Hand-over after the visit to a ribbon converter

The customer prints woven ribbon by hand, one piece at a time, and wants a roll-to-roll screen printer that prints one colour on five ribbons side by side, dries them and winds them up again. We expect to build 60 a year.

**What it must take**
- Ribbons 20 mm wide and 0.5 mm thick, on spools with a 76.2 mm bore, 184 mm flanges and 27 mm width. Rolls are never equally full, yet every ribbon must stay taut.
- Their screens: frames 360 mm wide, 20 mm high and 650 to 800 mm long.
- Motifs up to 300 mm long, repeated every 300 mm.

**What it must do**
- 600 prints an hour, each across all five ribbons, through a full shift.
- Squeegee force of 150 N or more with 5 bar air, and squeegee angle adjustable from 10 to 20°.
- At least 100 mm of room under the raised screen, for wiping it.
- The solvent ink needs 40 s in heat at about 120 °C. Nothing may touch the printed side before that.
- At least 30 m³/h of fresh air through the heated space whenever it is hot. The shop's extraction ends in a hose for a 38 mm tube.

**Where it stands**
- Indoors, with one operator standing in front; printing surface 800 to 1000 mm above the floor.
- Floor length 2.7 m at most. It is wheeled in through a door 900 mm wide and 2 m high, and may weigh 600 kg.
- Single-phase 220 V, 4.5 kW at most. Shop air at 6 bar.
- Moving parts within the operator's reach are to be guarded.

Spools are changed and ribbons threaded several times a day by one person, from the front.

The designer's answer:

## What the numbers ask for

- **Cycle:** 600 prints an hour leave 6 s each.
- **Oven length:** 600 × 0.3 m an hour is 50 mm/s on average, so 40 s of heat needs 2.0 m of heated ribbon.
- **Lane pitch:** a 27 mm spool, a 3 mm disc and 1 mm of play give 31 mm. Five ribbons then span 4 × 31 + 20 = 144 mm.
- **Loads:** I take 185 N of squeegee force, 110 N of squeegee drag, 450 N for the moving head with a full screen, and 8 N in each ribbon.

## Five ribbons, one open side

| Choice | Taken | Weighed against it | Why that loses |
|---|---|---|---|
| Frame | One upright wall; the ribbons' path sticks out toward the operator | Walls at both ends of the rollers | Spools cannot slide off forward, and every bar is reached round a second wall |
| Oven | Two passes of 1.22 m under the table | One pass of 2.0 m | 2.0 m, plus 0.08 m of end walls, 0.2 m for idlers and 0.5 m of reel overhang, is 2.78 m |
| Screen lift | Straight up | Hinged at the wall | The inner ribbon edge is 141 mm from the wall; 100 mm of room there means at least 35° of tilt, and the ink runs |
| Spools | One spindle per reel; each spool slips | Five separate brakes | Five shafts and bearings to do what five sprung pins do |
| Squeegee travel | Servo and belt | Rodless air cylinder | Its speed changes with the ink's drag |

The wall is 9.5 mm steel plate on a base of 60 × 40 × 3 tube. The price of the open side is bending. An idler turning five ribbons right round carries 5 × 2 × 8 = 80 N, 210 mm from its root. Its 15 mm axle, tapped M8, sees 16.8 N·m / 304 mm³ = 55 MPa and lets the tube on it sag about 0.8 mm at the middle lane. Collars on the guide bars leave each ribbon a 21 mm lane, so it cannot wander.

## Keeping unequal rolls taut

A sprung pin in each core adaptor presses the spool with 11 N. Rubbing at the pin and on the opposite side gives 2 × 0.25 × 11 N × 38 mm = 0.21 N·m, if friction is 0.25. That is 2.3 N of tension on a 180 mm roll and 5 N at the 84 mm core. The unwind brake is set to 0.96 N·m: four taut lanes give 0.84 N·m and cannot turn the spindle, but the fifth can. Slack should so be taken up before the spindle moves, but 3 N of roll weight on each spool would use up that margin: pins and brake have to be worked out again with full rolls.

Two driven nips feed and hold the ribbons. Their 70 mm rollers at two turns a second feed 440 mm/s. The rewind runs at 590 mm/s on an empty core, so it always pulls.

## A head that lifts, lands and prints

- **Lift:** a 63 mm cylinder gives about 1400 N at 5 bar for a 450 N head. Two 25 mm shafts guide it over 120 mm.
- **Landing:** it comes down on 1 bar, so 290 + 450 = 740 N press it down, four times the squeegee's reaction. Two shock absorbers share 740 N × 10 mm + 0.9 J = 8.3 J; each is rated 9 J.
- **Mesh gap:** an M16 screw sets the landing height over 40 mm. At the lowest setting the mesh stands 2.5 mm over the ribbons.
- **Traverse:** 1.27 N·m × 5 × 0.8 on a 15.9 mm pulley radius gives about 320 N; I count on 300 N against 110 N of drag. Travel is 540 mm.
- **Squeegee:** a 25 mm cylinder pulls on its rod side, 378 mm² × 0.5 MPa = 189 N, about 185 N after friction and with the blade's own weight. The 196 mm blade overlaps the outer ribbons by 21 mm or more. Slopes on its carrier stop the tilt at 5 and 25°.
- **Screen:** the arms slide in T-slots to suit the frame's length. Only a 2 mm ledge lies under the frame, because with short frames it stands above the ribbons.

## Drying without touching the ink

From the table to the end of the second pass, every bar and idler touches the ribbons' backs. The first roller on the printed side comes after the oven.

Heating 40 m³/h of fresh air by 100 K takes 40/3600 × 1.2 × 1005 × 100 = 1.3 kW. Three 900 W infrared tubes leave 1.4 kW for ribbons and walls. The whole machine draws 3.9 kW; a fourth tube would make 4.8 kW.

Two fans stir the air. A pressure switch on the exhaust cuts the heat when extraction fails, and the controller cuts it when the ribbons stand too long. The stainless liner is held only at mid-length, so it can grow toward both ends.

## Made sixty at a time

Sixty a year does not carry injection moulds or press tools. Sheet is cut by laser and blocks are milled. Only pieces with a shaped, constant section get their own extrusion dies.

| Pieces | Material | Process |
|---|---|---|
| Base, posts, rails | Mild steel S235 tube | Sawn, drilled, welded, coated |
| Wall, deck, column seat | S235 plate | Laser, tapped, welded |
| Panels, doors, sheet covers, dryer body | Steel DC01 | Laser, folded, coated |
| Oven liner, reflector, baffle | Stainless 304 | Laser, folded |
| Uprights, beam, screen arms, blade holders | Aluminium 6063-T6 | Extruded, sawn, drilled |
| Table, slide, column cap, head block, nip plates | Aluminium 6061-T6 | Milled; the slide anodised black |
| Guide bars, axles, feed rollers, spindles | Steel C45 | Sawn or turned from bar, ground where bearings sit |
| Nip slides, cam bearings | Brass | Milled |
| Core adaptors; reel discs | Acetal; acrylic | Turned; laser |
| Squeegee; rubber rollers | Polyurethane | Cut from strip; moulded on the core |

**Bought:** motors, worm box, cylinders, valves, rail and blocks, ball bushes, bearings, belts, cable chain, heating tubes, fans, controls, latches, castors and feet.

## Order of assembly

1. Weld and coat the frame; fit castors and feet.
2. Mount and level the table.
3. Build the column, then add beam, screen holder and carriage.
4. Fit bars, idlers, nips and reels.
5. Build the dryer on the bench, with its heater wired, and screw it to the deck.
6. Fit the console and the wired gear plate; pipe and cable the machine while its back is open.
7. Thread the ribbons, clamp the screen, hang the rear doors, and test earthing and both stop channels.

## Check against the brief

| Target | Verdict |
|---|---|
| Five ribbons on the given spools | Met: 28 mm between discs for a 27 mm spool |
| Every ribbon taut | To be tested once pins and brake are worked out again: it rests on the friction of card on acetal |
| Frames 650 to 800 mm | They fit, but on short frames the ledge passes only 0.5 mm above the ribbons. The arms' play and sag have to be worked out, and the landing raised to suit |
| 300 mm motif | Met: 540 mm of travel, to be set shorter in a 650 mm frame, which is 600 mm inside. With a repeat of 300 mm, any bare gap between prints comes off the motif |
| 600 prints an hour | To be tested: moves at rated speed add up to 2.8 s of the 6 s. Missed over a full shift: a spool's π/4 × (180² − 84²) / 0.5 mm = 40 m lasts 13 minutes, and changing it stops the machine. The buyer must be asked for larger spools |
| 150 N; 10 to 20° | Met: 185 N; 5 to 25° |
| 100 mm under the screen | Met: 120 mm under the ledges |
| 40 s in heat | Not shown: 2.44 m at 50 mm/s is 49 s, but the ribbons warm up in that time, and again after turning outside the oven. The warm-up is to be worked out; if it takes over 9 s, the passes must grow |
| About 120 °C | To be tested |
| Printed side untouched | Met at every bar and idler. Missed at the screen where motifs follow without a gap: the squeegee presses the mesh onto the edge of the last print. A bare gap has to be agreed with the buyer, and its length tested |
| 30 m³/h of fresh air | To be tested: the switch should close at about 40 m³/h |
| 38 mm extraction | Met: the dryer's exhaust tube is 38 mm outside |
| Surface 800 to 1000 mm high | Met: 910 mm on castors, up to 935 mm on its feet |
| 2.7 m; door 900 mm × 2 m | Met: about 2.39 m long, 790 mm deep, 1560 mm at the highest knob setting |
| 600 kg | Met by estimate: 480 to 530 kg, to be weighed on the first machine. Three castors alone carry 600 kg |
| 4.5 kW, single phase | Met: 3.9 kW |
| 6 bar air | Met: regulated to 5 bar |
| Threading from the front | Met: spools slide off forward once the front collar and discs are off, and guide bars and table are open at the front. At the felt drag, the nips and the dryer's windows the ribbons go in end first |
| Guarding | Missed at head, nips and reels |

The last line is the serious one. I left the head open for wiping and threading, and it closes with 740 N. There is an emergency stop, and the rear doors and the heater are interlocked, but before release head, nips and reels need interlocked guards on the machine itself, and the raised head needs a prop while someone wipes the screen: until then only trapped air holds it over the hands. Still to be worked out are how the guards open for wiping, threading and changing spools, how far off they must stand for the time the head takes to stop, and how they pass the 900 mm door; and for the prop, where it stands clear of screen and ribbons and how it takes the 740 N. The model has neither these guards nor the prop yet.

Two smaller debts remain. The conduit into the print head is bent tighter than usual, though it does not flex; it needs a wider bend before release. The cable loops beside and behind the column flex at every print and need a monthly look; their flex life is still to be worked out.

design.py (build123d, millimetres) builds the pieces and their assembly, and ends with product, the parts list, where each made piece names the folder of its shop programs. Its other words: bodies: what moves as one, the first standing still; joins: how the copies of a body hold; joints: a tree, each at 0 in the pose drawn; stops: copies that meet at the end of a range; loops: pins that close a linkage; couples: gears, screws, belts and cables; followers: pushed along until they touch; springs: their two ends; order: each copy with the way it comes from, and how far; show: about six seconds of the product at work; pushed: stays until it is moved on; yearly: how many are made in a year; spec: the ratings, loads, sizes and flows of such a product; drives: what moves each axis; tools: tool points with their payload; unit: two parts of one bought reducer or screw; harnesses: wires and cables with their ends, holds and runs, cut to length. Part 1 of 13:

FILE: design.py
"""Roll-to-roll ribbon screen printer: five lanes, one colour, two-pass infrared dryer."""
from collections import defaultdict
from contextlib import contextmanager
from math import asin, atan2, cos, degrees, hypot, pi, radians, sin, tan

from build123d import *


def grid(w, h, u=0, v=0):
    return [(u + i * w / 2, v + j * h / 2) for i in BOTH for j in BOTH]


def polar(r, angle, u=0, v=0):
    return (u + r * cos(radians(angle)), v + r * sin(radians(angle)))


def circle_of(n, d, start=0, u=0, v=0):
    return [polar(d / 2, start + 360 * k / n, u, v) for k in range(n)]


# x = 0 is the middle of the deck, y = 0 the face of the mounting wall, z = 0 the floor.
UP, DOWN, LEFT, RIGHT, FRONT, BACK = (0, 0, 1), (0, 0, -1), (-1, 0, 0), (1, 0, 0), (0, -1, 0), (0, 1, 0)
BOTH = (-1, 1)

# ---- Stock sheet and plate
LINER_T, SHEET, SKIN, DECK_T, STRAP_T, LUG_T, PLATE, HEAVY, ARM_T = 0.91, 1.52, 1.9, 3.04, 4.76, 6.35, 9.53, 15.88, 19.05

# ---- Standard parts
PITCH = {3: 0.5, 4: 0.7, 5: 0.8, 6: 1, 8: 1.25, 10: 1.5, 12: 1.75, 16: 2, 20: 2.5}
CLEAR = {3: 3.4, 4: 4.5, 5: 5.5, 6: 6.6, 8: 9, 10: 11, 16: 17.5}
CAP_HEAD = {3: (5.5, 2.5), 4: (7, 3), 5: (8.5, 4), 6: (10, 5), 8: (13, 6), 10: (16, 8)}  # ISO 4762: head, key
BUTTON_HEAD = {4: (7.6, 2.2, 2.5), 5: (9.5, 2.75, 3), 6: (10.5, 3.3, 4)}  # ISO 7380: head, height, key
SUNK_HEAD = {4: (8.96, 2.5)}  # ISO 10642: head, key
HEXAGON = {4: (7, 3.2, 2.8), 5: (8, 4.7, 3.5), 6: (10, 5.2, 4), 8: (13, 6.8, 5.3), 10: (16, 8.4, 6.4), 16: (24, 14.8, 10), 20: (30, 18, 12.5)}  # flats, nut, bolt head
WASHER = {6: (6.4, 12, 1.6), 8: (8.4, 16, 1.6), 10: (10.5, 20, 2), 20: (21, 37, 3)}  # ISO 7089
CLINCH = {4: (7.9, 2, 5.4), 5: (8.7, 2, 6.4), 6: (11, 4, 8.7)}  # body, height, shank
SHOULDER_D, SHOULDER_L, SHOULDER_HEAD = 8, 8, 13  # ISO 7379, M6
BEARING = {6802: (15, 17.9, 24, 5), 6002: (15, 20.4, 32, 9), 6004: (20, 27, 42, 12), 6005: (25, 32, 47, 12)}  # bore, inner ring, outside, width
HOUSING_FIT, SHAFT_FIT, END_PLAY = 0.008, 0.006, 0.2  # M7 bearing housings, k5 journals; the play keeps a pair of bearings from being strained
KNOB_PLAY = 0.15  # end play of the register and depth knobs, between shoulder and collar
IDLER_BEARING, PRESS_BEARING, FEED_BEARING, REEL_BEARING = 6802, 6002, 6004, 6005
BEARING_W = {number: sizes[3] for number, sizes in BEARING.items()}
PORT_D, SMALL_PORT_D, GLAND_M = 13.16, 9.73, 20  # G1/4, G1/8, M20x1.5
MOTOR_SHAFT_D, ROTOR_D, THUMB_SCREW_L, ELBOW_Z, ELBOW_L, AIR_FITTING_L, CLIP_T = 14, 17, 11, 9, 20, 20, 1.5
KEY_W, KEY_IN_SHAFT, KEY_IN_HUB, KEY_PLAY = 8, 4, 3.3, 0.1  # DIN 6885
SQUARE_KEYS, SQUARE_KEY_L = {14: (5, 3, 2.3), 20: (6, 3.5, 2.8)}, 22  # DIN 6885, by shaft: width, depth in the shaft, depth in the hub
PULLEY_BORES, MOTOR_KEYWAY = {"Motor pulley": (14, 30), "Roller pulley": (20, 38)}, (25, 23.5)  # bore, hub; length, middle
BELT_PITCH, BELT_W, BELT_T, PULLEY_W, PULLEY_HUB = 5, 15, 2.2, 19, 9  # HTD 5M
BELT_CORD, BELT_TOOTH_D, BELT_GROOVE_D, BELT_TOOTH_IN = 0.57, 2.8, 3, 0.6  # pitch line over, and middle of a tooth under, the pulley's rim
NIP_COIL, REEL_COIL = (1.6, 13, 45), (3.5, 3, 38)  # springs: wire, active coils, free length
DRAG_COILS = {"Front drag spring": (1, 9, 28.5), "Rear drag spring": (1, 9, 32)}  # 7 and 11.5 N: together they press in the middle of the lanes

# ---- Base and cabinet
HALF_L, DECK_Y, REAR_Y, DECK_Z, TOP_Z = 900, -480, 260, 170, 982
TUBE, RAIL_H, TUBE_WALL, TAPPED_WALL, POST_SLEEVE_D = 40, 60, 3, 4, 18
RAIL_Z = DECK_Z - DECK_T - RAIL_H / 2
BASE_Z = RAIL_Z - RAIL_H / 2
RAIL_YS = (DECK_Y + TUBE / 2, REAR_Y - TUBE / 2)
POST_X, INNER_X, ROOF_Z = HALF_L - TUBE / 2, HALF_L - TUBE, TOP_Z - SKIN
POST_Z = (ROOF_Z + DECK_Z) / 2
CROSS_RAIL_XS = (-600, 0, 600)
FOOT_X, FOOT_D, FOOT_L, FOOT_UP = 878, 80, 132, 18  # the feet are screwed up and the castors carry
FEET = [(x, y) for y in RAIL_YS for x in (-FOOT_X, 0, FOOT_X)]
CASTOR_IN, CASTOR_BACK, CASTOR_HOLES, CASTOR_H, CASTOR_TRAIL, WHEEL_D = 154, 42, (96, 76), BASE_Z - PLATE, 32, 80
CASTOR_SWIVEL = {(-1, -1): 48, (1, -1): -42, (-1, 1): 0, (1, 1): 180}
PRINT_X = -278  # middle of column, table and squeegee stroke
NOTCH_HALF, SEAT_Z = 292, 910  # the column stands in a notch of the cabinet
SEAT_UNDER = SEAT_Z - HEAVY
SIDE_Y0, SIDE_Y1 = PLATE + TUBE, REAR_Y - TUBE
SIDE_PANEL_H, SIDE_PANEL_IN = (ROOF_Z - DECK_Z - 2 * TUBE) / 2, 3
SIDE_PANEL_ZS = (DECK_Z, DECK_Z + SIDE_PANEL_H + TUBE)
MAINS_AT, AIR_AT, AIR_SET_AT, REWIND_GLAND_AT = (100, 384), (74, 431), (152, 440), (185, 610)  # y, z on the end panels
AIR_SET_HOLES, AIR_SET_X, AIR_SET_HALF, DUMP_VALVE_L = [(s * 28, 24) for s in BOTH], -42, 21, 48
DIAL_Z, DIAL_D, DIAL_T, DIAL_TICKS, DIAL_SWEEP = 28, 36, 0.8, 11, 270
DOOR_GAP, DOOR_DEPTH, DOOR_SWING = 3, 20, {"left door": 195, "right door": 183}  # the left swings until its hinges' leaves meet, the right to the gearmotor
DOOR_W, DOOR_H = INNER_X - TUBE / 2 - 2 * DOOR_GAP, SEAT_UNDER - TUBE - DECK_Z - 2 * DOOR_GAP
DOOR_X, DOOR_Z = (INNER_X + TUBE / 2) / 2, DECK_Z + DOOR_GAP + DOOR_H / 2
DOOR_HINGE_X, DOOR_HINGE_Y, DOOR_HINGE_SPAN, DOOR_LOCK_X = INNER_X - DOOR_GAP / 2, REAR_Y + 7, 480, 48
LEAF_W, LEAF_T, LEAF_SCREWS = 30, 3, [(POST_X - DOOR_HINGE_X, s * 18) for s in BOTH]  # from the pin
HINGE_SCREWS = [(u, v + s * DOOR_HINGE_SPAN / 2) for s in BOTH for u, v in LEAF_SCREWS]
FILTER_X, FILTER_CUT, FILTER_W, FILTER_FAN_DEPTH = 730, 125, 150, 58
DOOR_SWITCH_L, DOOR_SWITCH_W, DOOR_SWITCH_GAP, DOOR_TAB = 44, 18, 2, (46, 24)
SEAL_W, SEAL_T, SEAL_SQUEEZE, JAMB_W, LINTEL_W = 12, 6, 2, 14, 20
OPENING_W, OPENING_H, JAMB_Y = DOOR_W + 2 * DOOR_GAP, DOOR_H + 2 * DOOR_GAP, REAR_Y - DOOR_DEPTH - SEAL_T + SEAL_SQUEEZE
INTERLOCK_X, INTERLOCK_Z, PLUG_AT, PLUG_L = 120, DECK_Z + OPENING_H - LINTEL_W + DOOR_SWITCH_W / 2, (-520, 250, 32), 150
WALL_EARTH_AT, DOOR_EARTH_X, DOOR_EARTH_Z, POST_EARTH_X, STUD_FLANGE_D, STUD_FLANGE_T = (-810, 330), 790, DOOR_Z + 200, INNER_X + 12, 13, 1

# ---- Column and lift: x from the print centre, z from the column seat
COLUMN_HALF, COLUMN_INNER, COLUMN_Y0, COLUMN_Y1, COLUMN_H, COLUMN_CAP_T, COLUMN_R = 268, 202, 40, 168, 526, 14, 40
COLUMN_SCREWS = [(s * 236, y) for s in BOTH for y in (76, 146)]
COLUMN_GROOVES = (92, 120, 148)
COVER_HALF, COVER_SCREWS = 224, grid(422, 479, 0, 263.5)
SLOT_X, SLOT_W, SLOT_Z0, SLOT_Z1 = 135, 18, 63, 495
LOOM_D, HOSE_PORT_D, HOSE_CLIP_AT, HOSE_CLIP_W, HOSE_CLIP_SEAT = 17.5, 30, (145, 337), 44, 5  # y, z on the left upright
HOSE_CLIP_SCREWS, SPARE_CLIP_AT, HOSE_PORT = [(s * 15, 0) for s in BOTH], (160, 131), (134, 215)  # port
SEAT_WAY, SEAT_WAY_D, REED_Z, BRANCH_SOCKETS = (-110, 135), 50, 150, {4: 28, 6: 42}
SEAT_LINES = {"loom": (17.5, -10, 0), "leads": (8, 4, 15), "lower": (6, 15, 3), "raise": (6, 14, -9)}  # diameter, x, y in the seat's way
LIFT_STROKE, LIFT_SHAFT_D, LIFT_SHAFT_Y = 120, 25, 88
LIFT_SHAFTS = [(s * 160, LIFT_SHAFT_Y) for s in BOTH]
SLIDE_HALF, SLIDE_Y0, SLIDE_Y1, SLIDE_Z0, SLIDE_Z1 = 198, 46, 62, 90, 400  # its foot stops 27 short of the slots' lower ends
SLOT_GUARD_W, SLOT_GUARD_Z, SLOT_GUARD_RAMP, SLOT_GUARD_SCREWS = 32, SLIDE_Z1 - 8, (18, 10), [(s * 9, 54) for s in BOTH]  # ramp: length, angle
BUSH_UNITS, BUSH_HOLES = [(x, z) for x, _ in LIFT_SHAFTS for z in (125, 364)], (54, 50)  # SC25UU
LIFT_CYL_Y, LIFT_CYL_W, LIFT_CYL_H, LIFT_CYL_HOLES, LIFT_ROD_TOP = 104, 77, 174, 56.5, 187  # ISO 21287, 63 x 125
LIFT_LUG_T, LIFT_LUG_W, LIFT_LUG_SCREWS, PUSH_LUG_SEAT = 25, 70, 44, 15
SLIDE_SEAT, BEAM_BOLT_SEAT, COLUMN_SCREW_SEAT, LIFT_SHAFT_SEAT = SLIDE_Y0 + 9, SLIDE_Y0 + 6, 6, 4  # floors of the counterbores
BUSH_L, LIFT_BUFFER_D = 67, 40
LIFT_BUFFER_T = COLUMN_H - LIFT_STROKE - BUSH_UNITS[1][1] - BUSH_L / 2
HEIGHT_RANGE, HEIGHT_KNOB_Z, STOP_LUG_Z = 40, 566, SLIDE_Z1 - LIFT_LUG_T
HEIGHT_NUT_SEAT, HEIGHT_PIN_Z, HEIGHT_PIN = 22, 9, (4, 40)
HEIGHT_SHOULDER = COLUMN_H - STOP_LUG_Z - HEIGHT_RANGE  # meets the nut at the top of the range
STOP_BAR_L, STOP_BAR_W, STOP_BAR_T = 164, 36, 16
DAMPER_X, DAMPER_M, DAMPER_L, DAMPER_STROKE, DAMPER_CAP, DAMPER_ROD_L = 46, 12, 60, 10, 6, 28
DOWN_SENSOR_X, DOWN_SENSOR_L, DOWN_SENSOR_GAP, SENSOR_STEP_X, SENSOR_STEP = -70, 45, 2, -56, 5  # the sensor's face stands 3 over a step in the stop bar
STOP_ROD_X, STOP_ROD_D, STOP_ROD_L = 70, 12, COLUMN_H - STOP_LUG_Z + STOP_BAR_T + 5

# ---- Beam and traverse: x and z from the middle of the beam
BEAM_X, BEAM_Z, BEAM_HALF, BEAM_H, BEAM_Y0, BEAM_WEB_Y, BEAM_Y1, BEAM_FLANGE = -300, 1142, 458, 136, -22, 22, 32, 6
BEAM_END_T, BEAM_COVER_Y, BEAM_COVER_T = 20, -38, 2
BEAM_END_SCREWS = [(27, -26), (27, 26), (8, -62), (8, 62)]
BEAM_COVER_SCREWS = grid(2 * BEAM_HALF + BEAM_END_T, 59)
BEAM_BOLT_ZS, BEAM_SPACER_ZS = (-50, 26), (-62, 36)  # with the head up the spacers end 4 under the slot guards
BEAM_BOLTS = [(PRINT_X - BEAM_X + s * SLOT_X, z) for s in BOTH for z in BEAM_BOLT_ZS]
CARRIAGE_X, TRAVERSE_L = -450, 540
TRAVERSE = [BEAM_X - CARRIAGE_X + s * TRAVERSE_L / 2 for s in BOTH]
GUIDE_RAIL_X, GUIDE_RAIL_Z, GUIDE_RAIL_L, GUIDE_RAIL_H = 5, -33, 760, 17.5  # rail 20
GUIDE_RAIL_HOLES = range(-360, 361, 60)
BLOCK_TOP, BLOCK_X, BLOCK_END, BLOCK_HOLES = 30, 54, 38.5, (36, 32)  # square block 20
NIPPLE_Y, NIPPLE_DIP = 6 - BLOCK_TOP, 42  # both nipples look out through the gap under the beam cover
DRIVE_X, TRAVERSE_BELT_Z, TRAVERSE_CENTRES, SMALL_TEETH, PULLEY_GAP = -425, 13, 845, 20, 2.5  # belt 1790-5M
WORM_RATIO, WORM_CENTRES, WORM_HALF, WORM_SIDE, WORM_INPUT, WORM_SPIGOT, WORM_HUB_L, WORM_BORE = 5, 30, 40, 29, 55, 55, 63, 14  # worm box 030
WORM_SCREWS, SERVO_HOLES, PULLEY_KEY_Z = circle_of(4, 65), circle_of(4, 70, 45), (PULLEY_W - PULLEY_HUB) / 2
GEARBOX_PLATE_T, GEARBOX_PLATE_SCREWS, SHAFT_WAY_D = 12, grid(48, 88, 8, -10), 30
GEARBOX_Y, PULLEY_Y = BEAM_Y1 + GEARBOX_PLATE_T + WORM_SIDE, BEAM_WEB_Y - PULLEY_GAP - PULLEY_W
WORM_HUB_Z = GEARBOX_Y - WORM_HUB_L / 2 - PULLEY_Y  # along the traverse shaft, from the front of its pulley
WORM_KEY_Z, SERVO_SHAFT_L, SERVO_L = WORM_HUB_Z + 22, 30, 86  # a short-frame servo: 38 are free behind it to draw its shaft
TAKE_UP, TAKE_UP_T, TAKE_UP_H, TAKE_UP_FOOT, TAKE_UP_SEAT = 6, 5, 22, (20, 32), PULLEY_Y - 1
TAKE_UP_Y = PULLEY_Y + PULLEY_W / 2
SADDLE_HALF, SADDLE_Y0, SADDLE_Y1, SADDLE_EAR_Z = 80, -20, BEAM_WEB_Y - BLOCK_TOP, 54
SADDLE_SEAT, BLOCK_SEAT, GUIDE_RAIL_SEAT, WORM_SCREW_SEAT, SERVO_FLANGE = SADDLE_Y1 - 6, SADDLE_Y1 - 10, -9, 5, 8
BUFFER_D, BUFFER_L, BUFFER_AT, STOP_POST_STUD = 20, 25, ((SADDLE_Y0 + SADDLE_Y1) / 2, 44), 11  # y, z
STOP_POST_L = BEAM_HALF - TRAVERSE_L / 2 - SADDLE_HALF - BUFFER_L
BELT_CLAMP_SCREWS, BELT_CLAMP_HALF, BELT_SLOT_Y = [(s * 15, 41) for s in BOTH], 4.5 * BELT_PITCH, 1

# ---- Carriage and blades: x from the middle of the carriage, z from the middle of the beam
CARRIAGE_W, CARRIAGE_H, CARRIAGE_Y0, CARRIAGE_Y1 = 124, 140, -54, -42
CARRIAGE_SCREWS, CARRIAGE_SPARES, HEAD_SCREWS = grid(108, 2 * SADDLE_EAR_Z), [(s * 54, -32) for s in BOTH], grid(50, 40, 0, 14)
HEAD_W, HEAD_Y, HEAD_Z0, HEAD_Z1 = 84, -261, -20, 48
HEAD_COVER_SCREWS, HEAD_COVER_T, HEAD_COVER_GAP, HEAD_TUBE_HOLE, HEAD_WAY_Y = [(-76, -8), (-76, 40)], 1.5, 2, (-118, -5), -114
BLADE_X, BLADE_Y, BLADE_ROD_SPAN, BLADE_ROD_D, BLADE_STROKE, BLADE_SUNK = 22, -208, 78, 16, 30, 14  # with the air off the blades have sunk
BLADE_UP, BLADE_DOWN = -BLADE_SUNK, BLADE_STROKE - BLADE_SUNK  # the squeegee meets the ribbons 5 before the stroke's end
BLADE_RODS = [(0, s * BLADE_ROD_SPAN / 2) for s in BOTH]
BLADE_ROD_GROUND_D = BLADE_ROD_D - 0.05  # f7 over its chrome, for ISO 2795 bushes that close to H7
BLADE_CYL_W, BLADE_CYL_H, BLADE_CYL_SCREWS, BLADE_PORTS = 40, 32 + BLADE_STROKE, [(-14, -14), (14, 14)], (19, 19 + BLADE_STROKE)
YOKE_Z, YOKE_T, YOKE_BORE, DEPTH_KNOB_D, DEPTH_KNOB_H, DEPTH_RANGE, DEPTH_PITCH = 176, 16, 16, 36, 61, 8, 1.25
ROD_NUT_Z, ROD_NUT_H = YOKE_Z - 6, 5
ROD_THREAD = (ROD_NUT_Z - ROD_NUT_H - DEPTH_RANGE - HEAD_Z1, YOKE_Z + 18 - HEAD_Z1)  # from the cylinder's foot
BLADE_BUSH_D, DEPTH_COLLAR_BORE, HEAD_TUBE_D = 20, 15, 14
FLUTES, FLUTE_D, FLUTE_DEPTH = 8, 15.875, 1
FLUTE_PLACES = circle_of(FLUTES, DEPTH_KNOB_D + FLUTE_D - 2 * FLUTE_DEPTH)
PIVOT_Z, CARRIER_L, CARRIER_W, CARRIER_H = -108, 112, 26, 24
CARRIAGE_SEAT, HEAD_SEAT, BLADE_CYL_SEAT, YOKE_SEAT, CARRIER_SEAT = CARRIAGE_Y0 + 6, CARRIAGE_Y1 - 7, BLADE_CYL_H - 10, YOKE_T - 7, -2  # floors of the counterbores
EYE_D, EYE_W, EYE_NECK_D, EYE_FLAT_Z, WAVE_WASHER_T, PISTON_TOP = 20, 9, 14, -13, 0.5, 22 + BLADE_STROKE
EYE_SHANK_D, EYE_SHANK_L = 12, 21
EYE_NECK_ROOM = (3.5, -9)  # depth and top of the step in each end of a carrier
HOLDER_L, HOLDER_SIDES, HOLDER_FACE, HOLDER_TOP, HOLDER_STEP, HOLDER_LEDGE, HOLDER_FOOT = 168, (-10, 8), 6, -18, -48, -64, -87  # z from the pivot
HOLDER_SCREWS, HOLDER_MIDDLE_SCREW, HOLDER_END_HOLE = [(y, -58) for y in range(-72, 73, 36)], (0, -38), (-1, -32)
SQUEEGEE_L, SQUEEGEE_T, SQUEEGEE_H, SQUEEGEE_SQUEEZE = 196, 9, 50, 0.5
HOLDER_REBATE = HOLDER_FACE - SQUEEGEE_T + SQUEEGEE_SQUEEZE
FLOOD_L, FLOOD_FOOT, FLOOD_KNEE, FLOOD_LIP, FLOOD_BEND = 176, -66, -91, 15, -15  # the lip is bent away from the squeegee, and skims the mesh at the stroke's end
HOLDER_BACK, MIDDLE_SCREW_L = -8, {"flood": 25, "squeegee": 8}  # the flood blade lies on its holder's back, clear of the squeegee at all tilts and depths
BLADES = {"flood": (-1, 18), "squeegee": (1, 10)}  # side, tilt
TILT_RANGE = (5, 25)
MAST_W, MAST_GLAND_Z, CONDUIT_M, MAST_SCREWS = 94, 183, 25, [(s * 36, 60) for s in BOTH]
SENSOR_X, SENSOR_Z, SENSOR_SCREW_Z = 33, -93, -60
LINK_PITCH, LINK_H, LINK_W, LINK_CAMBER, LINK_BEND, LINK_STOP, CHAIN_Y = 32, 20, 38, -2, 30, 33, 4
LOWER_LINKS, BENT_LINKS, UPPER_LINKS, ROLLING_LINKS, CHAIN_CLEAR = 14, 180 // LINK_BEND, 11, range(12, 27), 5
CHAIN_RISE = LINK_PITCH / tan(radians(LINK_BEND / 2))
CHAIN_END_X = -36  # the last pin, on the carriage
CHAIN_SCREW_X, CHAIN_SCREW_Y, CHAIN_FOOT_Y, CHAIN_GRIP = 22, 4, 13, 13  # from the pin of an end bracket; the screw of the fixed end stands beside the loom
CHAIN_START_X = CARRIAGE_X - BEAM_X + CHAIN_END_X - (LOWER_LINKS - UPPER_LINKS) * LINK_PITCH
LOOM_CLIP_X, BEAM_EARTH_AT = CHAIN_START_X - 45, (-330, 46)

# ---- Screen holder: x from the middle of the screen, z from the middle of the bars
SCREEN_X, BAR_Z, BAR_H, REGISTER = -296, 1026, 40, 8
FIXED_BAR_X0, FIXED_BAR_X1, SLIDE_BAR_X0, SLIDE_BAR_X1 = -482, 533, -545, 514
FIXED_BAR_Y1, SLIDE_BAR_Y1, SLIDE_BAR_Y0, SCREEN_RAIL_Y = 18, -12, -28, -48
BAR_SCREW_YS, BAR_LOCK_X = (-4, 10), 122
BAR_POST, BAR_POST_Y, BAR_POST_H, BAR_POST_SEAT = (18, 16), 4, BEAM_Z - BAR_Z - (BEAM_H + BAR_H) / 2, -12
KEEPER_X, KEEPER_Y = 425, SLIDE_BAR_Y1 - SHOULDER_L + 0.15  # the keepers hold the slide bar's ends against twisting
SCREEN_RAIL_L, SCREEN_RAIL_XS, SCREEN_RAIL_SCREW, FLAG_X = 312, (-389, 377), 92, 300
ARM_X, ARM_Z, HANGER_W, HANGER_Y, HANGER_Z0 = 436, -71, 40, -73, -92
ARM_Y, ARM_L, ARM_W, ARM_H, ARM_BORE, ARM_BAR_D, ARM_BAR_L = -208, 250, 36, 38, 20.2, 20, 242
ARM_SHELF_X, ARM_PORT_X, ARM_PORT_D, ARM_CLAMP_YS, ARM_SLOT_Y, ARM_CAP_T, ARM_CAP_SCREWS = 64, 21, 4.2, (-92, -12, 80), -68, 10, [(-12, 15), (12, -15)]
REGISTER_KNOB_D, REGISTER_KNOB_L = 29, 24
REGISTER_Y, REGISTER_SCREWS = (SLIDE_BAR_Y0 + SLIDE_BAR_Y1) / 2, [(4, s * 11) for s in BOTH]
FIXED_BAR_SEAT, SCREEN_RAIL_SEAT, HANGER_SEAT, ARM_BAR_SEAT = 0, 15.5, HANGER_Y + 9, SCREEN_RAIL_Y - 9  # floors of the counterbores
REGISTER_BORE, REGISTER_COLLAR_BORE, REGISTER_COLLAR_L, REGISTER_PIN = 10, 9, 5, (2, 14)
SCREEN_L, SCREEN_W, SCREEN_Y, SCREEN_Z, SCREEN_TUBE, SCREEN_H, MESH_T = 800, 360, -202, 913, 25, 20, 0.2
LIP_Z, LIP_ROOT_X, LIP_W, LIP_T, LIP_BACK_H, ARM_LEG_XS = SCREEN_Z - BAR_Z - ARM_Z, ARM_X - SCREEN_L / 2 - 0.5, 12.5, 2, 8, (8, 27)  # flat bar 40 x 10
ARM_CLAMP_X = LIP_ROOT_X + 6.5  # the clamp screws stand over the frame's outer wall, next to the root of the lip
LIP_SCREWS, LIP_SEAT, ARM_RECESS = [(21, y) for y in (-90, 0, 90)], 4.2, (40, 15, 2)  # a screw beside each clamp knob

# ---- Table
TABLE_HALF, TABLE_Y0, TABLE_Y1, TABLE_Z, TABLE_T, TABLE_EDGE_R = 323, -372, -10, 910, 20, 6
BRACKET_X, BRACKET_Z0, BRACKET_Z1, JACK_YS, JACK_HEAD, JACK_L, TABLE_SEAT = 275, 792, 862, (-335, -50), 16, 44, -8
TABLE_BOLTS = grid(2 * BRACKET_X, 48, PRINT_X, (BRACKET_Z0 + BRACKET_Z1) / 2)
APRON_H, APRON_FOOT, APRON_SCREWS = 120, 286, [(x, -11) for x in (-287, 0, 287)]

# ---- Ribbon path: x, z on the wall
LANES, LANE_PITCH, LANE_Y, RIBBON_W, RIBBON_T = 5, 31, -213, 20, 0.5
LANE_YS = [LANE_Y + (k - (LANES - 1) / 2) * LANE_PITCH for k in range(LANES)]
DIVIDER_YS = [LANE_Y + (k - LANES / 2) * LANE_PITCH for k in range(LANES + 1)]
BAR_D, BAR_L, COLLAR_D, COLLAR_W, END_COLLAR_D, END_COLLAR_Y = 15, 372, 26, 10, 34, -318
IDLER_D, IDLER_WALL, IDLER_FOOT, IDLER_L, TAPE_T, TAPE_SPAN = 28, 3, 3, 360, 0.25, (95, 325)
IDLER_SEATS, IDLER_AXLE_L, IDLER_CAP_SEAT = (0, IDLER_L - BEARING_W[IDLER_BEARING]), IDLER_L + END_PLAY, 3
IDLERS = {"drop idler": (-828, 817), "entry idler": (-835, 280), "turn idler": (664, 280), "exit idler": (-790, 338), "cooling idler": (-735, 598), "outfeed idler": (410, 605)}
GUIDES = {"unwind": (746, 870), "table in": (179, 889), "table out": (-728, 889), "entry": (-844, 332), "return": (618, 311), "rise": (-755, 554), "rewind": (831, 514)}
THUMB_ANGLES = {"unwind": 300, "table in": 230, "table out": 225, "entry": 190, "return": 340, "rise": 215, "rewind": 320}
PLAIN_BARS, FINGER_YS = {"finger": (237, 801), "spare": (344, 801)}, (-314, -110)
WALL_SPARES = [(x, z - drop) for x, z in ((-640, 750), (-575, 725)) for drop in (0, 85)]  # spare holes for an attachment
FINGER_D, FINGER_L, FINGER_IN = 6, 34, 9
DRAG_AT, DRAG_L, DRAG_TILT, DRAG_SCREW_YS, DRAG_PAD, DRAG_FELT, DRAG_SPRING = (535, 793), 396, 24, (-382, -94), 16, 3, 23
DRAG_Y = sum(DRAG_SCREW_YS) / 2
DRAG_LIFT, DRAG_BUSH_D, DRAG_BUSH_BORE, DRAG_SPRING_D = 6, 8, 6.2, 10.5

# ---- Nips: u runs from the middle of a nip toward its release cam, y from the middle of its rollers
NIPS = {"infeed": (339, 686, -1), "outfeed": (648, 633, 1)}  # x, z, side of the cam
NIP_Y, NIP_L, NIP_H, NIP_IN, NIP_OUT, NIP_TIES = -209, 186, 100, 133, 149, (168, 80)
NIP_POST_W, NIP_POST_L, NIP_COVER_L = 16, 20, 36
FEED_U, FEED_D, FEED_L, PRESS_D, PRESS_CORE_D, PRESS_CORE_WALL, PRESS_L = -30, 70, 256, 60, 44, 8, 200
PRESS_U = FEED_U + (FEED_D + PRESS_D) / 2 + RIBBON_T + 0.01
CAM_U, CAM_D, CAM_THROW, CAM_PLAY, CAM_SHAFT_D, CAM_SCREW_Z, CAM_KNOB_Y = 116, 22, 2, 1.2, 10, 20, -172
NIP_SLIDE, NIP_SPRING_Y, NIP_SPRING_U = 24, 159, (PRESS_U + 8, 80)
NIP_PLAY = 0.5  # on both faces of each plate: the rubber roller's carriage is screwed tight in itself, and floats in the frame
LINK_Y, LINK_BORE = NIP_IN - NIP_PLAY - STRAP_T, 15.03
LINK_PIN_U, LINK_PIN, SPRING_SCREW_L, SPRING_SCREW_HEAD = 82, (8, 20), 16, (13, 12)
PRESS_SEAT, NIP_SLIDE_SEAT, STEPPER_L, STEPPER_FLANGE = PRESS_L / 2 - BEARING_W[PRESS_BEARING], NIP_OUT + 13, 114, 10
CAM_FOOT_T, CAM_KNOB_SCREW, CAM_HUB_SCREW = 6, 10, 6
CAM_SET_SCREW_YS = (CAM_KNOB_Y - CAM_KNOB_SCREW, CAM_HUB_SCREW - LINK_Y, LINK_Y - CAM_HUB_SCREW)
LARGE_TEETH, FEED_CENTRES, FEED_POSTS, POST_L, FEED_BELT_Y, NEMA34 = 40, 124, (130, 70), 50, 48, 69.6  # belt 400-5M
FEED_PLATE, GUARD_HALF, GUARD_DEPTH, GUARD_FOOT, GUARD_SCREWS = (160, 114), 42, 49, -FEED_CENTRES - 40, [(s * 24, 50) for s in BOTH]

# ---- Reels: z runs from the face of the bracket toward the operator
UNWIND_AT, REWIND_AT, SPINDLE_D, SPINDLE_END_Y = (1063, 967), (1250, 562), 30, -398
UNWIND_BOLTS, UNWIND_X0, UNWIND_Z0, UNWIND_Z1 = [(804, 838), (867, 838)], 788, 789, 890
HOUSING_D, HOUSING_L, JOURNAL_D, HOUSING_SCREWS = 70, 90, BEARING[REEL_BEARING][0], circle_of(4, 58, 45)
HOUSING_SEATS, REEL_COLLAR_SCREW, REWIND_POST_SEAT, GEARHEAD_L = (0, HOUSING_L - BEARING_W[REEL_BEARING]), 21, -7, 63
REEL_HOUSING_FIT, SPINDLE_TAIL_D, CLUTCH_HUB_D, CLUTCH_HUB_KEY_Z = -0.012, JOURNAL_D - 0.04, 38, -12  # H7; the spindle is relieved wherever no bearing sits
DISC_D, DISC_T, SPOOL_D, CORE_BORE, CORE_D, UNWIND_ROLL_D, REWIND_ROLL_D = 290, 3, 184, 76.2, 84, 180, 100
REEL_KEY_L, REEL_TURNED = LANES * LANE_PITCH + DISC_T, {"unwind": 43, "rewind": 15}  # key
REEL_COLLAR_D, REEL_COLLAR_L = 85, 30
SPOOL_W, PLUNGER_D, PLUNGER_L, PLUNGER_PIN_D, PLUNGER_OUT = 27, 10, 15, 7, 1.5
PLUNGER_FORCE = 11  # N: a spool slips at 0.21 Nm, so four taut lanes cannot turn the unwind against its brake of 0.96 Nm
FRICTION_D, FRICTION_T, PRESSURE_DISC_T, REEL_SPRING_L = 46, 3, 16, 28
BRAKE_Z, CLUTCH_Z = -PLATE - FRICTION_T, -ARM_T - 5 - 2 * FRICTION_T - PULLEY_W
WAVE_SPRING = (27, 35, 5.4)  # the brake's: bore, outside, fitted height
SPINDLE_THREADS = {name: (m, z - PRESSURE_DISC_T - tip, z - PRESSURE_DISC_T - shoulder)  # size, tip, shoulder
                   for name, z, m, tip, shoulder in (("Unwind spindle", BRAKE_Z, 8, 19, 2), ("Rewind spindle", CLUTCH_Z, 20, 58, 16))}
REWIND_Y, REWIND_ARM_X1, REWIND_ARM_H, REWIND_EAR_Z, REWIND_EAR_T = PLATE + (TUBE - ARM_T) / 2, 66, 133, 80, 25
REWIND_CENTRES, REWIND_POSTS, REWIND_POST_L, GEARHEAD_HOLES = 174.3, grid(148, 64, -189), 40, 73.5  # belt 500-5M
REWIND_COVER_X0, REWIND_COVER_L, REWIND_COVER_SCREWS, REWIND_TAKE_UP = -303, 106, (-270, 50), 4

# ---- Dryer: x and y from its middle, z from its underside
DRYER_X, DRYER_Y, DRYER_Z, DRYER_HALF, DRYER_SIDE, DRYER_H, DRYER_BEVEL = -90, -206, 176, 650, 126, 312, 38
DRYER_IN, DRYER_FACE = DRYER_HALF - SHEET, SHEET - DRYER_SIDE
OVEN_HALF, OVEN_BACK, OVEN_SEAM, OVEN_Z0, OVEN_Z1 = 610, 94, 70, 50, 276
WINDOW_Y, WINDOW_HALF, WINDOW_Z0, WINDOW_Z1 = LANE_Y - DRYER_Y, 78, 57, 180
LINER_PLAY, LINER_TAB, THROAT_IN, HATCH_LAP = 1, 80, OVEN_HALF - 5, 16  # the liners are welded only in the middle, and grow 1.3 toward each end
EXHAUST_AT, EXHAUST_D, EXHAUST_WALL = (-150, 244), 38, 1.5  # x, z on the back
EXHAUST_TAP, DRAUGHT_AT, DRAUGHT_D, DRAUGHT_H, DRAUGHT_PORT = (38, 10), (10, 440), 58, 40, (-42, 30)  # the nipples' ends on elbow and switch: x, z
DRAUGHT_SCREWS = [(0, s * 36) for s in BOTH]
DRYER_FOOT_X, DRYER_FOOT_YS, DRYER_FOOT_SCREWS = 666, (-95, 0, 95), [(y, 13) for y in (-78, 0, 78)]
DECK_SCREWS = [(DRYER_X + s * DRYER_FOOT_X, DRYER_Y + y) for s in BOTH for y in DRYER_FOOT_YS]
TOP_LATCH_X, TOP_LATCH_D, TOP_LATCH_GRID, TOP_LATCH_Y, TOP_HOOK_YS = 485, 3.3, (32, 20), -96, (-136, -145)  # spare holes for latches on top
GASKET_T, GASKET_W, GASKET_SQUEEZE, HATCH_T, HATCH_Z0, HATCH_BEVEL = 6, 10, 2, 53, 31, 31
HATCH_BACK = -DRYER_SIDE - GASKET_T + GASKET_SQUEEZE
HATCH_FACE = HATCH_BACK - HATCH_T
HATCH_PIVOT, HATCH_HINGE_X, HATCH_SWING = (-166, 20), 600, 94.7  # its torsion bar balances it at 80; pressed further, it meets the deck
TORSION_D, TORSION_XS, TORSION_BEND, TORSION_LEG, TORSION_GRIP = 6, (-355, 545), 15, 33, 16  # 0.2 Nm a degree; x of the door's leg and of the fixed one
HINGE_PAD_X, HINGE_PAD_Z = 525, OVEN_Z0 - 4
HANDLE_Z, HANDLE_HOLES, HANDLE_OUT, HANDLE_SEAT = 222, 160, 48, 9
LATCH_AT, LATCH_T, LATCH_SCREWS, HOOK_SCREWS = (-156, 234), 2.5, grid(26, 34), [(60, s * 16) for s in BOTH]
LEVER_PIN, LOOP_PIN, LOOP_BAR = (12, 16), (-8, 15), (50, 15)  # the loop pulls 1 below the lever's pin: past centre
LOOP_WIRE, LOOP_HALF, LOOP_PIN_D, LEVER_SWING, LOOP_PUSHED, LOOP_SWING = 4, 8, 8, 90, 58, 135
FANS, FAN_D, FAN_H, FAN_FLANGE_D, FAN_SCREWS, IMPELLER_Z = [(s * 252, -10) for s in BOTH], 98, 94, 136, circle_of(3, 120, 90), -66
LAMP_YS, LAMP_Z, LAMP_D, LAMP_L, LAMP_BAR_X, LAMP_BAR_Z = (-62, -7, 48), 212, 12, 1040, 505, 190
LAMP_BAR_T, LAMP_CAP_L, HINGE_GAP, HINGE_PLAY = 2.66, 30, 0.8, 0.2
BAFFLE_HALF, BAFFLE_Y, BAFFLE_Z0, BAFFLE_LIP, CORE_BUSH_X, CORE_BUSH_Z, HEATER_BUSH_D = OVEN_HALF - 3, 72, 72, 10, OVEN_HALF - 25, LAMP_Z - 6, 16
REFLECTOR_YS, REFLECTOR_POST_YS, REFLECTOR_POST_L, REFLECTOR_LIP = (-93, BAFFLE_Y - 1), (-35, 21), 35, 7
FAN_GUARD_HALF, FAN_GUARD_H, FAN_GUARD_SLOT, FAN_GUARD_PITCH = 68, 42, (6, 36), 11
FAN_EYE_D, PROBE_L, TUBE_GUARD_Z = 90, 100, LAMP_BAR_Z - LAMP_BAR_T
TUBE_GUARD_YS, TUBE_GUARD_SCREW_YS, TUBE_GUARD_SLOT, TUBE_GUARD_PITCH, TUBE_GUARD_SLOTS = (-128, BAFFLE_Y - 1), (-80, 62), (90, 6), (96, 8), (10, 18)
DRYER_GLAND_AT, CONDUIT_D, CONDUIT_CLIP_X, CONDUIT_CLIP_Y = (520, 290), 18, 592, 17
SENSOR_GLAND_AT, DRYER_EARTH_AT = (110, 290), (110, 170)
GLAND_BOSS_D, GLAND_BOSS_L, HATCH_EARTH_AT, FRONT_EARTH_AT = 42, 9, (-130, -145), (-30, 14)  # studs: x, y under the door; x, z on the front
HEATER_GLAND_AT, HEATER_ENTRY, HEATER_POLE_X, PROBES = (60, 290), (0, 236), 4, {"Thermocouple": (-48, 160), "Thermal cut-out": (48, 160)}  # x, z; the probes end over the ribbons, in sight of the tubes
DOOR_SWITCH_AT, DOOR_SWITCH_H, DOOR_SWITCH_SCREWS = (150, HATCH_Z0 - DOOR_SWITCH_GAP - DOOR_SWITCH_W / 2), 20, [(s * 16, 0) for s in BOTH]

# ---- Console: x from its middle, z from the cabinet's top; on the desk, v runs up the slope
CONSOLE_X, CONSOLE_HALF, CONSOLE_H, CONSOLE_KNEE, CONSOLE_TOP_Y, CONSOLE_LIP = 694, 206, 225, 68, 94, 22
CONSOLE_IN, CONSOLE_BACK = CONSOLE_HALF - SHEET, REAR_Y - SHEET
DESK_TILT = degrees(atan2(CONSOLE_TOP_Y, CONSOLE_H - CONSOLE_KNEE))
CONSOLE_HOLES, CONSOLE_WAY, CONSOLE_BACK_SCREWS = (280, 120), (160, 70), grid(360, CONSOLE_H - 26, 0, CONSOLE_H / 2)
STRIP_Y, STRIP_L, STRIP_W, STRIP_H, STRIP_STUD_X, CONSOLE_EARTH_X = 215, 180, 24, 22, 104, 172
STRIP_PITCH, STRIP_ENTRY_Z, STRIP_PLUG_X, CONSOLE_LOOM = 7.5, 12, 60, (-175, 82)  # the loom's corner: x, y
STRIP_XS = [(k + 0.5) * STRIP_PITCH - STRIP_L / 2 for k in range(24)]
TOUCH_L, THERMOSTAT_L, ROCKER_L, BLOCK_L = 32, 78, 24, 42  # depths behind the panel
TOUCH_SOCKETS = {"supply": (-4, -40, 11, 9), "data": (50, -10, 12, 7)}  # u, v, width, height
THERMOSTAT_CLAMPS = {"input": (-15, 8), "output": (0, -10), "supply": (15, 8)}  # pairs on its back
DEVICE_HOLE, BUTTON_Z, BUTTON_XS = 22.5, 32, [-145 + 61 * k for k in range(6)]  # 22 device
TOUCH_AT, TOUCH_SIZE, TOUCH_CUT = (-80, 94), (204, 146), (192, 138)
PILOT_AT, SELECTOR_AT, THERMOSTAT_AT, THERMOSTAT_CUT = (62, 112), (62, 34), (145, 120), 45.3  # meter 48
ROCKERS, ROCKER_CUT = [(116, 38), (156, 38)], (22, 30)
MAIN_SWITCH_AT = (-800, 937)
REGULATOR_AT, REGULATOR_M, REGULATOR_W, REGULATOR_PORT_Z = (95, 937), 45, 50, -47

# ---- Gear plate in the cabinet (u to the right and v upward, seen through the rear door)
GEAR_AT, GEAR_SIZE, GEAR_POSTS, GEAR_T, GEAR_EARTH_AT = (-420, 510), (700, 610), (596, 480), DECK_T, (290, -293)
SHELF_V, SHELF_DEPTH, SHELF_LIP = 312, 124, 40  # its top edge is folded into a shelf with a lip, for what goes to the column
SHELF_Z = GEAR_AT[1] + SHELF_V
DIN_L, DIN_VS, DIN_SCREW_US = 620, (200, -200), (-295, 295)
DUCT_L, DUCT_W, DUCT_H, DUCT_PITCH, DUCT_VS = 600, 25, 45, 12, (112, -128, 290)
SHORT_DUCT_AT, SHORT_DUCT_L, SHORT_DUCT_SCREWS = (-174, -280), 252, (-110, 110)
RISER_US, RISER_V, DUCT_SCREWS, DUCT_SLOTS = (323, -323), 5, (-220, 220), DUCT_L // (2 * DUCT_PITCH) - 1
POWER_LEVEL, CONTROL_LEVEL, TIER, LIMB_BEND = 15, 33, 12, 18  # heights of the wires over the plate; step between two tiers of clamps; room for the bend into a duct

RAIL_GEAR = {  # rail, places along it, width, height, depth
    "Circuit breaker": (0, (-262, -224, -186, -148), 36, 82, 72), "Contactor": (0, (-100, -52), 45, 78, 86), "Safety relay": (0, (-12,), 23, 100, 112),
    "Solid state relay": (0, (34,), 45, 90, 110), "Control supply": (0, (92,), 40, 90, 100), "Stepper supply": (0, (168,), 86, 125, 128),
    "Controller": (1, (-195,), 150, 90, 80), "Relay": (1, (-102, -78, -54), 16, 78, 66),
    "Mains terminal row": (1, (-11, 43), 54, 50, 46), "Signal terminal row": (1, (142,), 140, 50, 66), "Earth terminal row": (1, (242,), 56, 50, 46)}
FEED_ROW_U, END_STOP, END_STOP_US = 246, (8, 44, 36), ((-284, 277), (-274, 274))
TERMINALS = {  # the clamps above and below, from left to right: front tier/back tier
    "Circuit breaker": ("/2 /4", "/1 /3"), "Contactor": ("A1/1 /3 /5 21/", "A2/2 /4 /6 22/"), "Safety relay": ("A1/A2 S11/S12 S21/S22 S34/", "13/14 23/24 41/42"),
    "Solid state relay": ("A1/ A2/", "/1 /2"), "Control supply": ("P1/ P2/ M1/ M2/", "/PE /N /L"), "Stepper supply": ("/ /P1 /M1 / /P2 /M2 /", "/ /PE / /N / /L /"), "Relay": ("/11 /14", "A1/ A2/"),
    "Controller": (" ".join(["24V/0V", "SS/PE", *[f"X{k}/X{k + 1}" for k in range(0, 24, 2)]]),
                   " ".join(["C0/C1", *[f"Y{k}/Y{k + 1}" for k in range(0, 16, 2)]])),
    **{name + " terminal row": 2 * (" ".join(clamp.format(k + 1) for k in range(blocks)),)
       for name, clamp, blocks in (("Mains", "/{}", 9), ("Signal", "{0}a/{0}b", 28), ("Earth", "/{}", 9))}}
CONTROL_GEAR, LAN_U, AXIS_US = ("Safety relay", "Controller", "Signal terminal row"), -62, (-38, -1, 62)
PLATE_GEAR = {  # places, width, height, depth without the plugs
    "Servo drive": ([(-270, 0)], 48, 160, 128), "Stepper drive": ([(-180, 0), (-108, 0)], 52, 150, 88)}
DRIVE_SOCKETS = {  # u, v, plug, length
    "Servo drive": {"supply": (6, 62, "pluggable 5.08 3", 16), "motor": (-14, 40, "pluggable 5.08 4", 21), "encoder": (-14, -4, "D-sub 9", 20),
                    "pulse": (10, -45, "pluggable 3.81 4", 17), "signal": (-6, -62, "pluggable 3.81 4", 17)},
    "Stepper drive": {"supply": (-12, 58, "pluggable 5.08 2", 11), "motor": (6, 0, "pluggable 5.08 4", 21), "pulse": (-16, -50, "pluggable 3.81 4", 17)}}
DRIVE_EARTH_AT = (-14, 68)
MANIFOLD_AT, MANIFOLD, MANIFOLD_SCREWS, MANIFOLD_PORT_VS = (36, 0), (110, 72, 26), [(-46, 11), (46, -11)], (-22, 0, 22)  # exhaust, supply, exhaust
VALVE_US, VALVE_W, VALVE_H, VALVE_PORT_VS, COIL_L, TUBE_FITTING_L = (-24, 0, 24), 22, 32, (-11, 11), 36, 16  # lift, flood blade, squeegee
VALVE_TOP, VALVE_PORTS = MANIFOLD[2] + VALVE_H, [(u, v) for u in VALVE_US for v in VALVE_PORT_VS]
START_VALVE_AT, START_VALVE, START_PORT_Z, START_VALVE_SCREWS = (204, 0), (56, 72, 58), 20, [(-35, 26), (35, -26)]

# ---- What holds the wiring
CORD_D, TUBE_BORES, TUBE_Y, FIELD_DROP = 12, {4: 2.5, 6: 4, 8: 5}, 192, 28
GLAND_GRIP, CONDUIT_SEAT, HEAD_CONDUIT_D, LOOM_WRAP = 18, 14, 24.5, "light blue spiral"
TIE_PITCH, TIE_SLOT, TIE_CLEAR, BRIDGE_H = 13, (10, 4), 42, 6  # a bundle lies between two slots; no tie stands nearer to a corner
TRAY_L, TRAY_EDGES, TRAY_H, TRAY_END_X, TIE_ROWS = 780, (47, SIDE_Y1), 10, 765, range(40, 780, 140)
TRAY_TIES = {TRAY_END_X - (3 - k) * TRAY_L + u: f"Cable tray-{k}" for k in (1, 2) for u in TIE_ROWS}
TRAY_YS = [62 + TIE_PITCH * k for k in range(12)]
TRAY_LANES = {name: TRAY_YS[k] for name, k in (  # 220 V by the wall, then a free lane, signals, and the screened motor cables
    ("heater", 0), ("fans", 1), ("rewind", 2), ("console mains", 3), ("console", 5), ("data", 6), ("doors", 7), ("thermocouple", 7), ("head", 8), ("dryer", 9), ("infeed", 10), ("outfeed", 11))}
SHELF_LANES, SHELF_TIES = dict(zip(("squeegee", "regulated", "head"), range(117, 160, TIE_PITCH))), (-420, -310, -215, -130)
SHELF_OFF_X = -88  # the regulator's tubes lift off short of the shelf's cut end
LIP_LANES, LIP_TIE_V, LIP_BOW = {"squeegee": 60, "blades": -10, "lower": -50, "raise": -75, "servo": -290}, SHELF_V - SHELF_LIP / 2, (0, 24, -50)  # bundles bow out under the lip
CORD_LANE_U, CORD_TIES = 356, (-50, 100, 250)  # up the left margin of the gear plate
BRIDGES_AT = {"wall": (130, 385), "hinge post": (-875, 250), "door post": (0, 790), "left door": (-818, 490)}  # x, z
DECK_BRIDGE_AT = (140, -350)  # under the dryer's door
CORE_TIE_XS, CORE_TIE_Z = (100, 290, 480), 212
SERVO_GLAND_AT = (-32, 198)  # on the seat, behind the column
SERVO_SOCKETS, SERVO_SOCKET_Y = {"power": ("M12 power 4", -32), "encoder": ("M12 4", -58)}, 42  # S-coded for 630 V, and A-coded
TIE_LEG_W, TIE_HEAD_Z, TIE_FOOT_SCREWS, TIE_LANES = 26, 133, [(-6, -18), (6, -18)], [(k + 0.5) * TIE_PITCH for k in range(4)]
COLUMN_BRACKET_AT, SERVO_BRACKET_AT = (-156, 160), (-362, 36)  # x, y on the seat; x, z on the beam
STEPPER_SOCKET, GEARMOTOR_GLAND, FILTER_TERMINALS, DRAUGHT_GLAND, PROBE_HEAD_L = (53, -94), (-28, 50, -140), (-60, -45, -30), 42, 22


# ======================================================================== features
CUT = Mode.SUBTRACT


def across(axis, level):
    """The sketch plane square to an axis. Its coordinates are (y, z) for X, (x, z) for Y and (x, y) for Z."""
    return {"X": Plane.YZ.offset(level), "Y": Plane.XZ.offset(-level), "Z": Plane.XY.offset(level)}[axis]


def outline(corners):
    """A face from corners (u, v), or (u, v, radius) where the corner is rounded."""
    points, runs = [Vector(c[0], c[1]) for c in corners], []
    for k, (p, corner) in enumerate(zip(points, corners)):
        if len(corner) < 3 or not corner[2]:
            runs.append([p])
            continue
        a, b = (points[k - 1] - p).normalized(), (points[(k + 1) % len(points)] - p).normalized()
        half, r = radians(a.get_angle(b)) / 2, corner[2]
        runs.append([p + a * (r / tan(half)), p + (a + b).normalized() * (r / sin(half) - r), p + b * (r / tan(half))])
    edges = []
    for run, following in zip(runs, runs[1:] + runs[:1]):
        if len(run) == 3:
            edges.append(Edge.make_three_point_arc(*run))
        if (following[0] - run[-1]).length > 1e-6:
            edges.append(Edge.make_line(run[-1], following[0]))
    return Face(Wire(edges))


def rect(u0, u1, v0, v1, r=0):
    return [(u0, v0, r), (u1, v0, r), (u1, v1, r), (u0, v1, r)]


def centred(w, h, r=0, u=0, v=0):
    return rect(u - w / 2, u + w / 2, v - h / 2, v + h / 2, r)


def hexagon(flats):
    return circle_of(6, flats / cos(pi / 6))


def pad(axis, a, b, *outlines, mode=Mode.ADD):
    """Sketches the outlines and extrudes them from a to b along the axis."""
    with BuildSketch(across(axis, min(a, b))) as sketch:
        add([outline(corners) for corners in outlines])
    extrude(sketch.sketch, abs(b - a), dir={"X": RIGHT, "Y": BACK, "Z": UP}[axis], mode=mode)


def pocket(axis, a, b, *outlines):
    pad(axis, a, b, *outlines, mode=CUT)


def boss(axis, a, b, d, centres=((0, 0),), mode=Mode.ADD):
    with BuildSketch(across(axis, min(a, b))) as sketch:
        with Locations(*centres):
            Circle(d / 2)
    extrude(sketch.sketch, abs(b - a), dir={"X": RIGHT, "Y": BACK, "Z": UP}[axis], mode=mode)


def drill(axis, a, b, d, centres=((0, 0),)):
    boss(axis, a, b, d, centres, CUT)


def tap(axis, mouth, depth, m, centres=((0, 0),)):
    """Blind tapped holes, drilled three pitches deeper than the thread. The depth is signed along the axis."""
    drill(axis, mouth, mouth + depth, m, centres)
    drill(axis, mouth, mouth + depth * (1 + 3 * PITCH[m] / abs(depth)), round(m - PITCH[m] + 0.01, 1), centres)


def counterbore(axis, mouth, seat, far, m, centres=((0, 0),)):
    drill(axis, mouth, far, CLEAR[m], centres)
    drill(axis, mouth, seat, CAP_HEAD[m][0] + 1, centres)


def housing_seat(number, axis, *starts, centres=((0, 0),), play=0, fit=HOUSING_FIT):
    for start in starts:
        drill(axis, start - play, start + BEARING_W[number] + play, BEARING[number][2] - fit, centres)


def turn(profile, mode=Mode.ADD):
    """Revolves a profile of (radius, z) corners about Z."""
    with BuildSketch(Plane.XZ) as sketch:
        add(outline(profile))
    revolve(sketch.sketch, Axis.Z, mode=mode)


def shaft(*steps, bore=0, edge=0.5):
    """A turned piece from steps (diameter, from, to), with both ends chamfered."""
    rim = [p for d, a, b in steps for p in ((d / 2, a), (d / 2, b))]
    (r0, z0), (r1, z1) = rim[0], rim[-1]
    if edge:
        rim = [(r0 - edge, z0), (r0, z0 + edge), *rim[1:-1], (r1, z1 - edge), (r1 - edge, z1)]
    turn([(bore / 2, z0), *rim, (bore / 2, z1)])


def threaded(m, tip, shoulder):
    """The steps of a thread and of its relief, two pitches wide, at the shoulder."""
    root, wide = round(m - 1.5 * PITCH[m], 1), 2 * PITCH[m]
    if tip < shoulder:
        return (m, tip, shoulder - wide), (root, shoulder - wide, shoulder)
    return (root, shoulder, shoulder + wide), (m, shoulder + wide, tip)


def bent(line, t):
    """The section of sheet t thick that lies left of a line, with an inside radius of t at each bend."""
    points = [Vector(*p) for p in line]
    ways = [(b - a).normalized() for a, b in zip(points, points[1:])]
    near, far = [], []
    for p, a, b in zip(points, ways[:1] + ways, ways + ways[-1:]):
        q = p + Vector(-a.Y - b.Y, a.X + b.X) * (t / (1 + a.dot(b)))
        side = a.cross(b).Z
        radii = (0, 0) if abs(side) < 1e-9 else (2 * t, t) if side > 0 else (t, 2 * t)
        near.append((p.X, p.Y, radii[0]))
        far.append((q.X, q.Y, radii[1]))
    return near + far[::-1]


def tray(w, h, depth, t, gap=0.4):
    """A pan with its face on y = 0 and four flanges folded toward +y, relieved at the corners."""
    for axis, wide, long in (("Z", w / 2, h / 2), ("X", h / 2, w / 2)):
        line = [(-wide, depth), (-wide, 0), (wide, 0), (wide, depth)]
        pad(axis, 2 * t - long, long - 2 * t, bent(line if axis == "Z" else [(v, u) for u, v in line[::-1]], t))
    pad("Y", 3 * t, depth, *[centred(w, t, v=s * (h - t) / 2) for s in BOTH], *[centred(t, h - 2 * (t + gap), u=s * (w - t) / 2) for s in BOTH])


def tangent(first, second):
    """Ends of the straight run between two wheels (u, v, r). r is positive where the run turns anticlockwise."""
    (u0, v0, r0), (u1, v1, r1) = first, second
    heading = atan2(v1 - v0, u1 - u0) - asin((r1 - r0) / hypot(u1 - u0, v1 - v0))
    return [Vector(u + r * sin(heading), v - r * cos(heading)) for u, v, r in (first, second)]


def wrapped(wheels):
    """Lines and arcs from the first wheel round the others to the last."""
    runs = [tangent(a, b) for a, b in zip(wheels, wheels[1:])]
    edges = [Edge.make_line(*runs[0])]
    for before, after in zip(runs, runs[1:]):
        edges += [Edge.make_tangent_arc(before[1], before[1] - before[0], after[0]), Edge.make_line(*after)]
    return edges


def pulley_d(teeth):
    return BELT_PITCH * teeth / pi - 2 * BELT_CORD


# ======================================================================== standard parts
def shank(m, length):
    edge = min(0.6, 0.12 * m)
    turn([(0, -length), (m / 2 - edge, -length), (m / 2, edge - length), (m / 2, 0), (0, 0)])


def make_cap_screw(m, length):
    head, key = CAP_HEAD[m]
    with BuildPart() as p:
        shank(m, length)
        turn([(0, 0), (head / 2, 0), (head / 2, 0.9 * m), (0.45 * head, m), (0, m)])
        pocket("Z", 0.45 * m, m, hexagon(key))
    return p.part
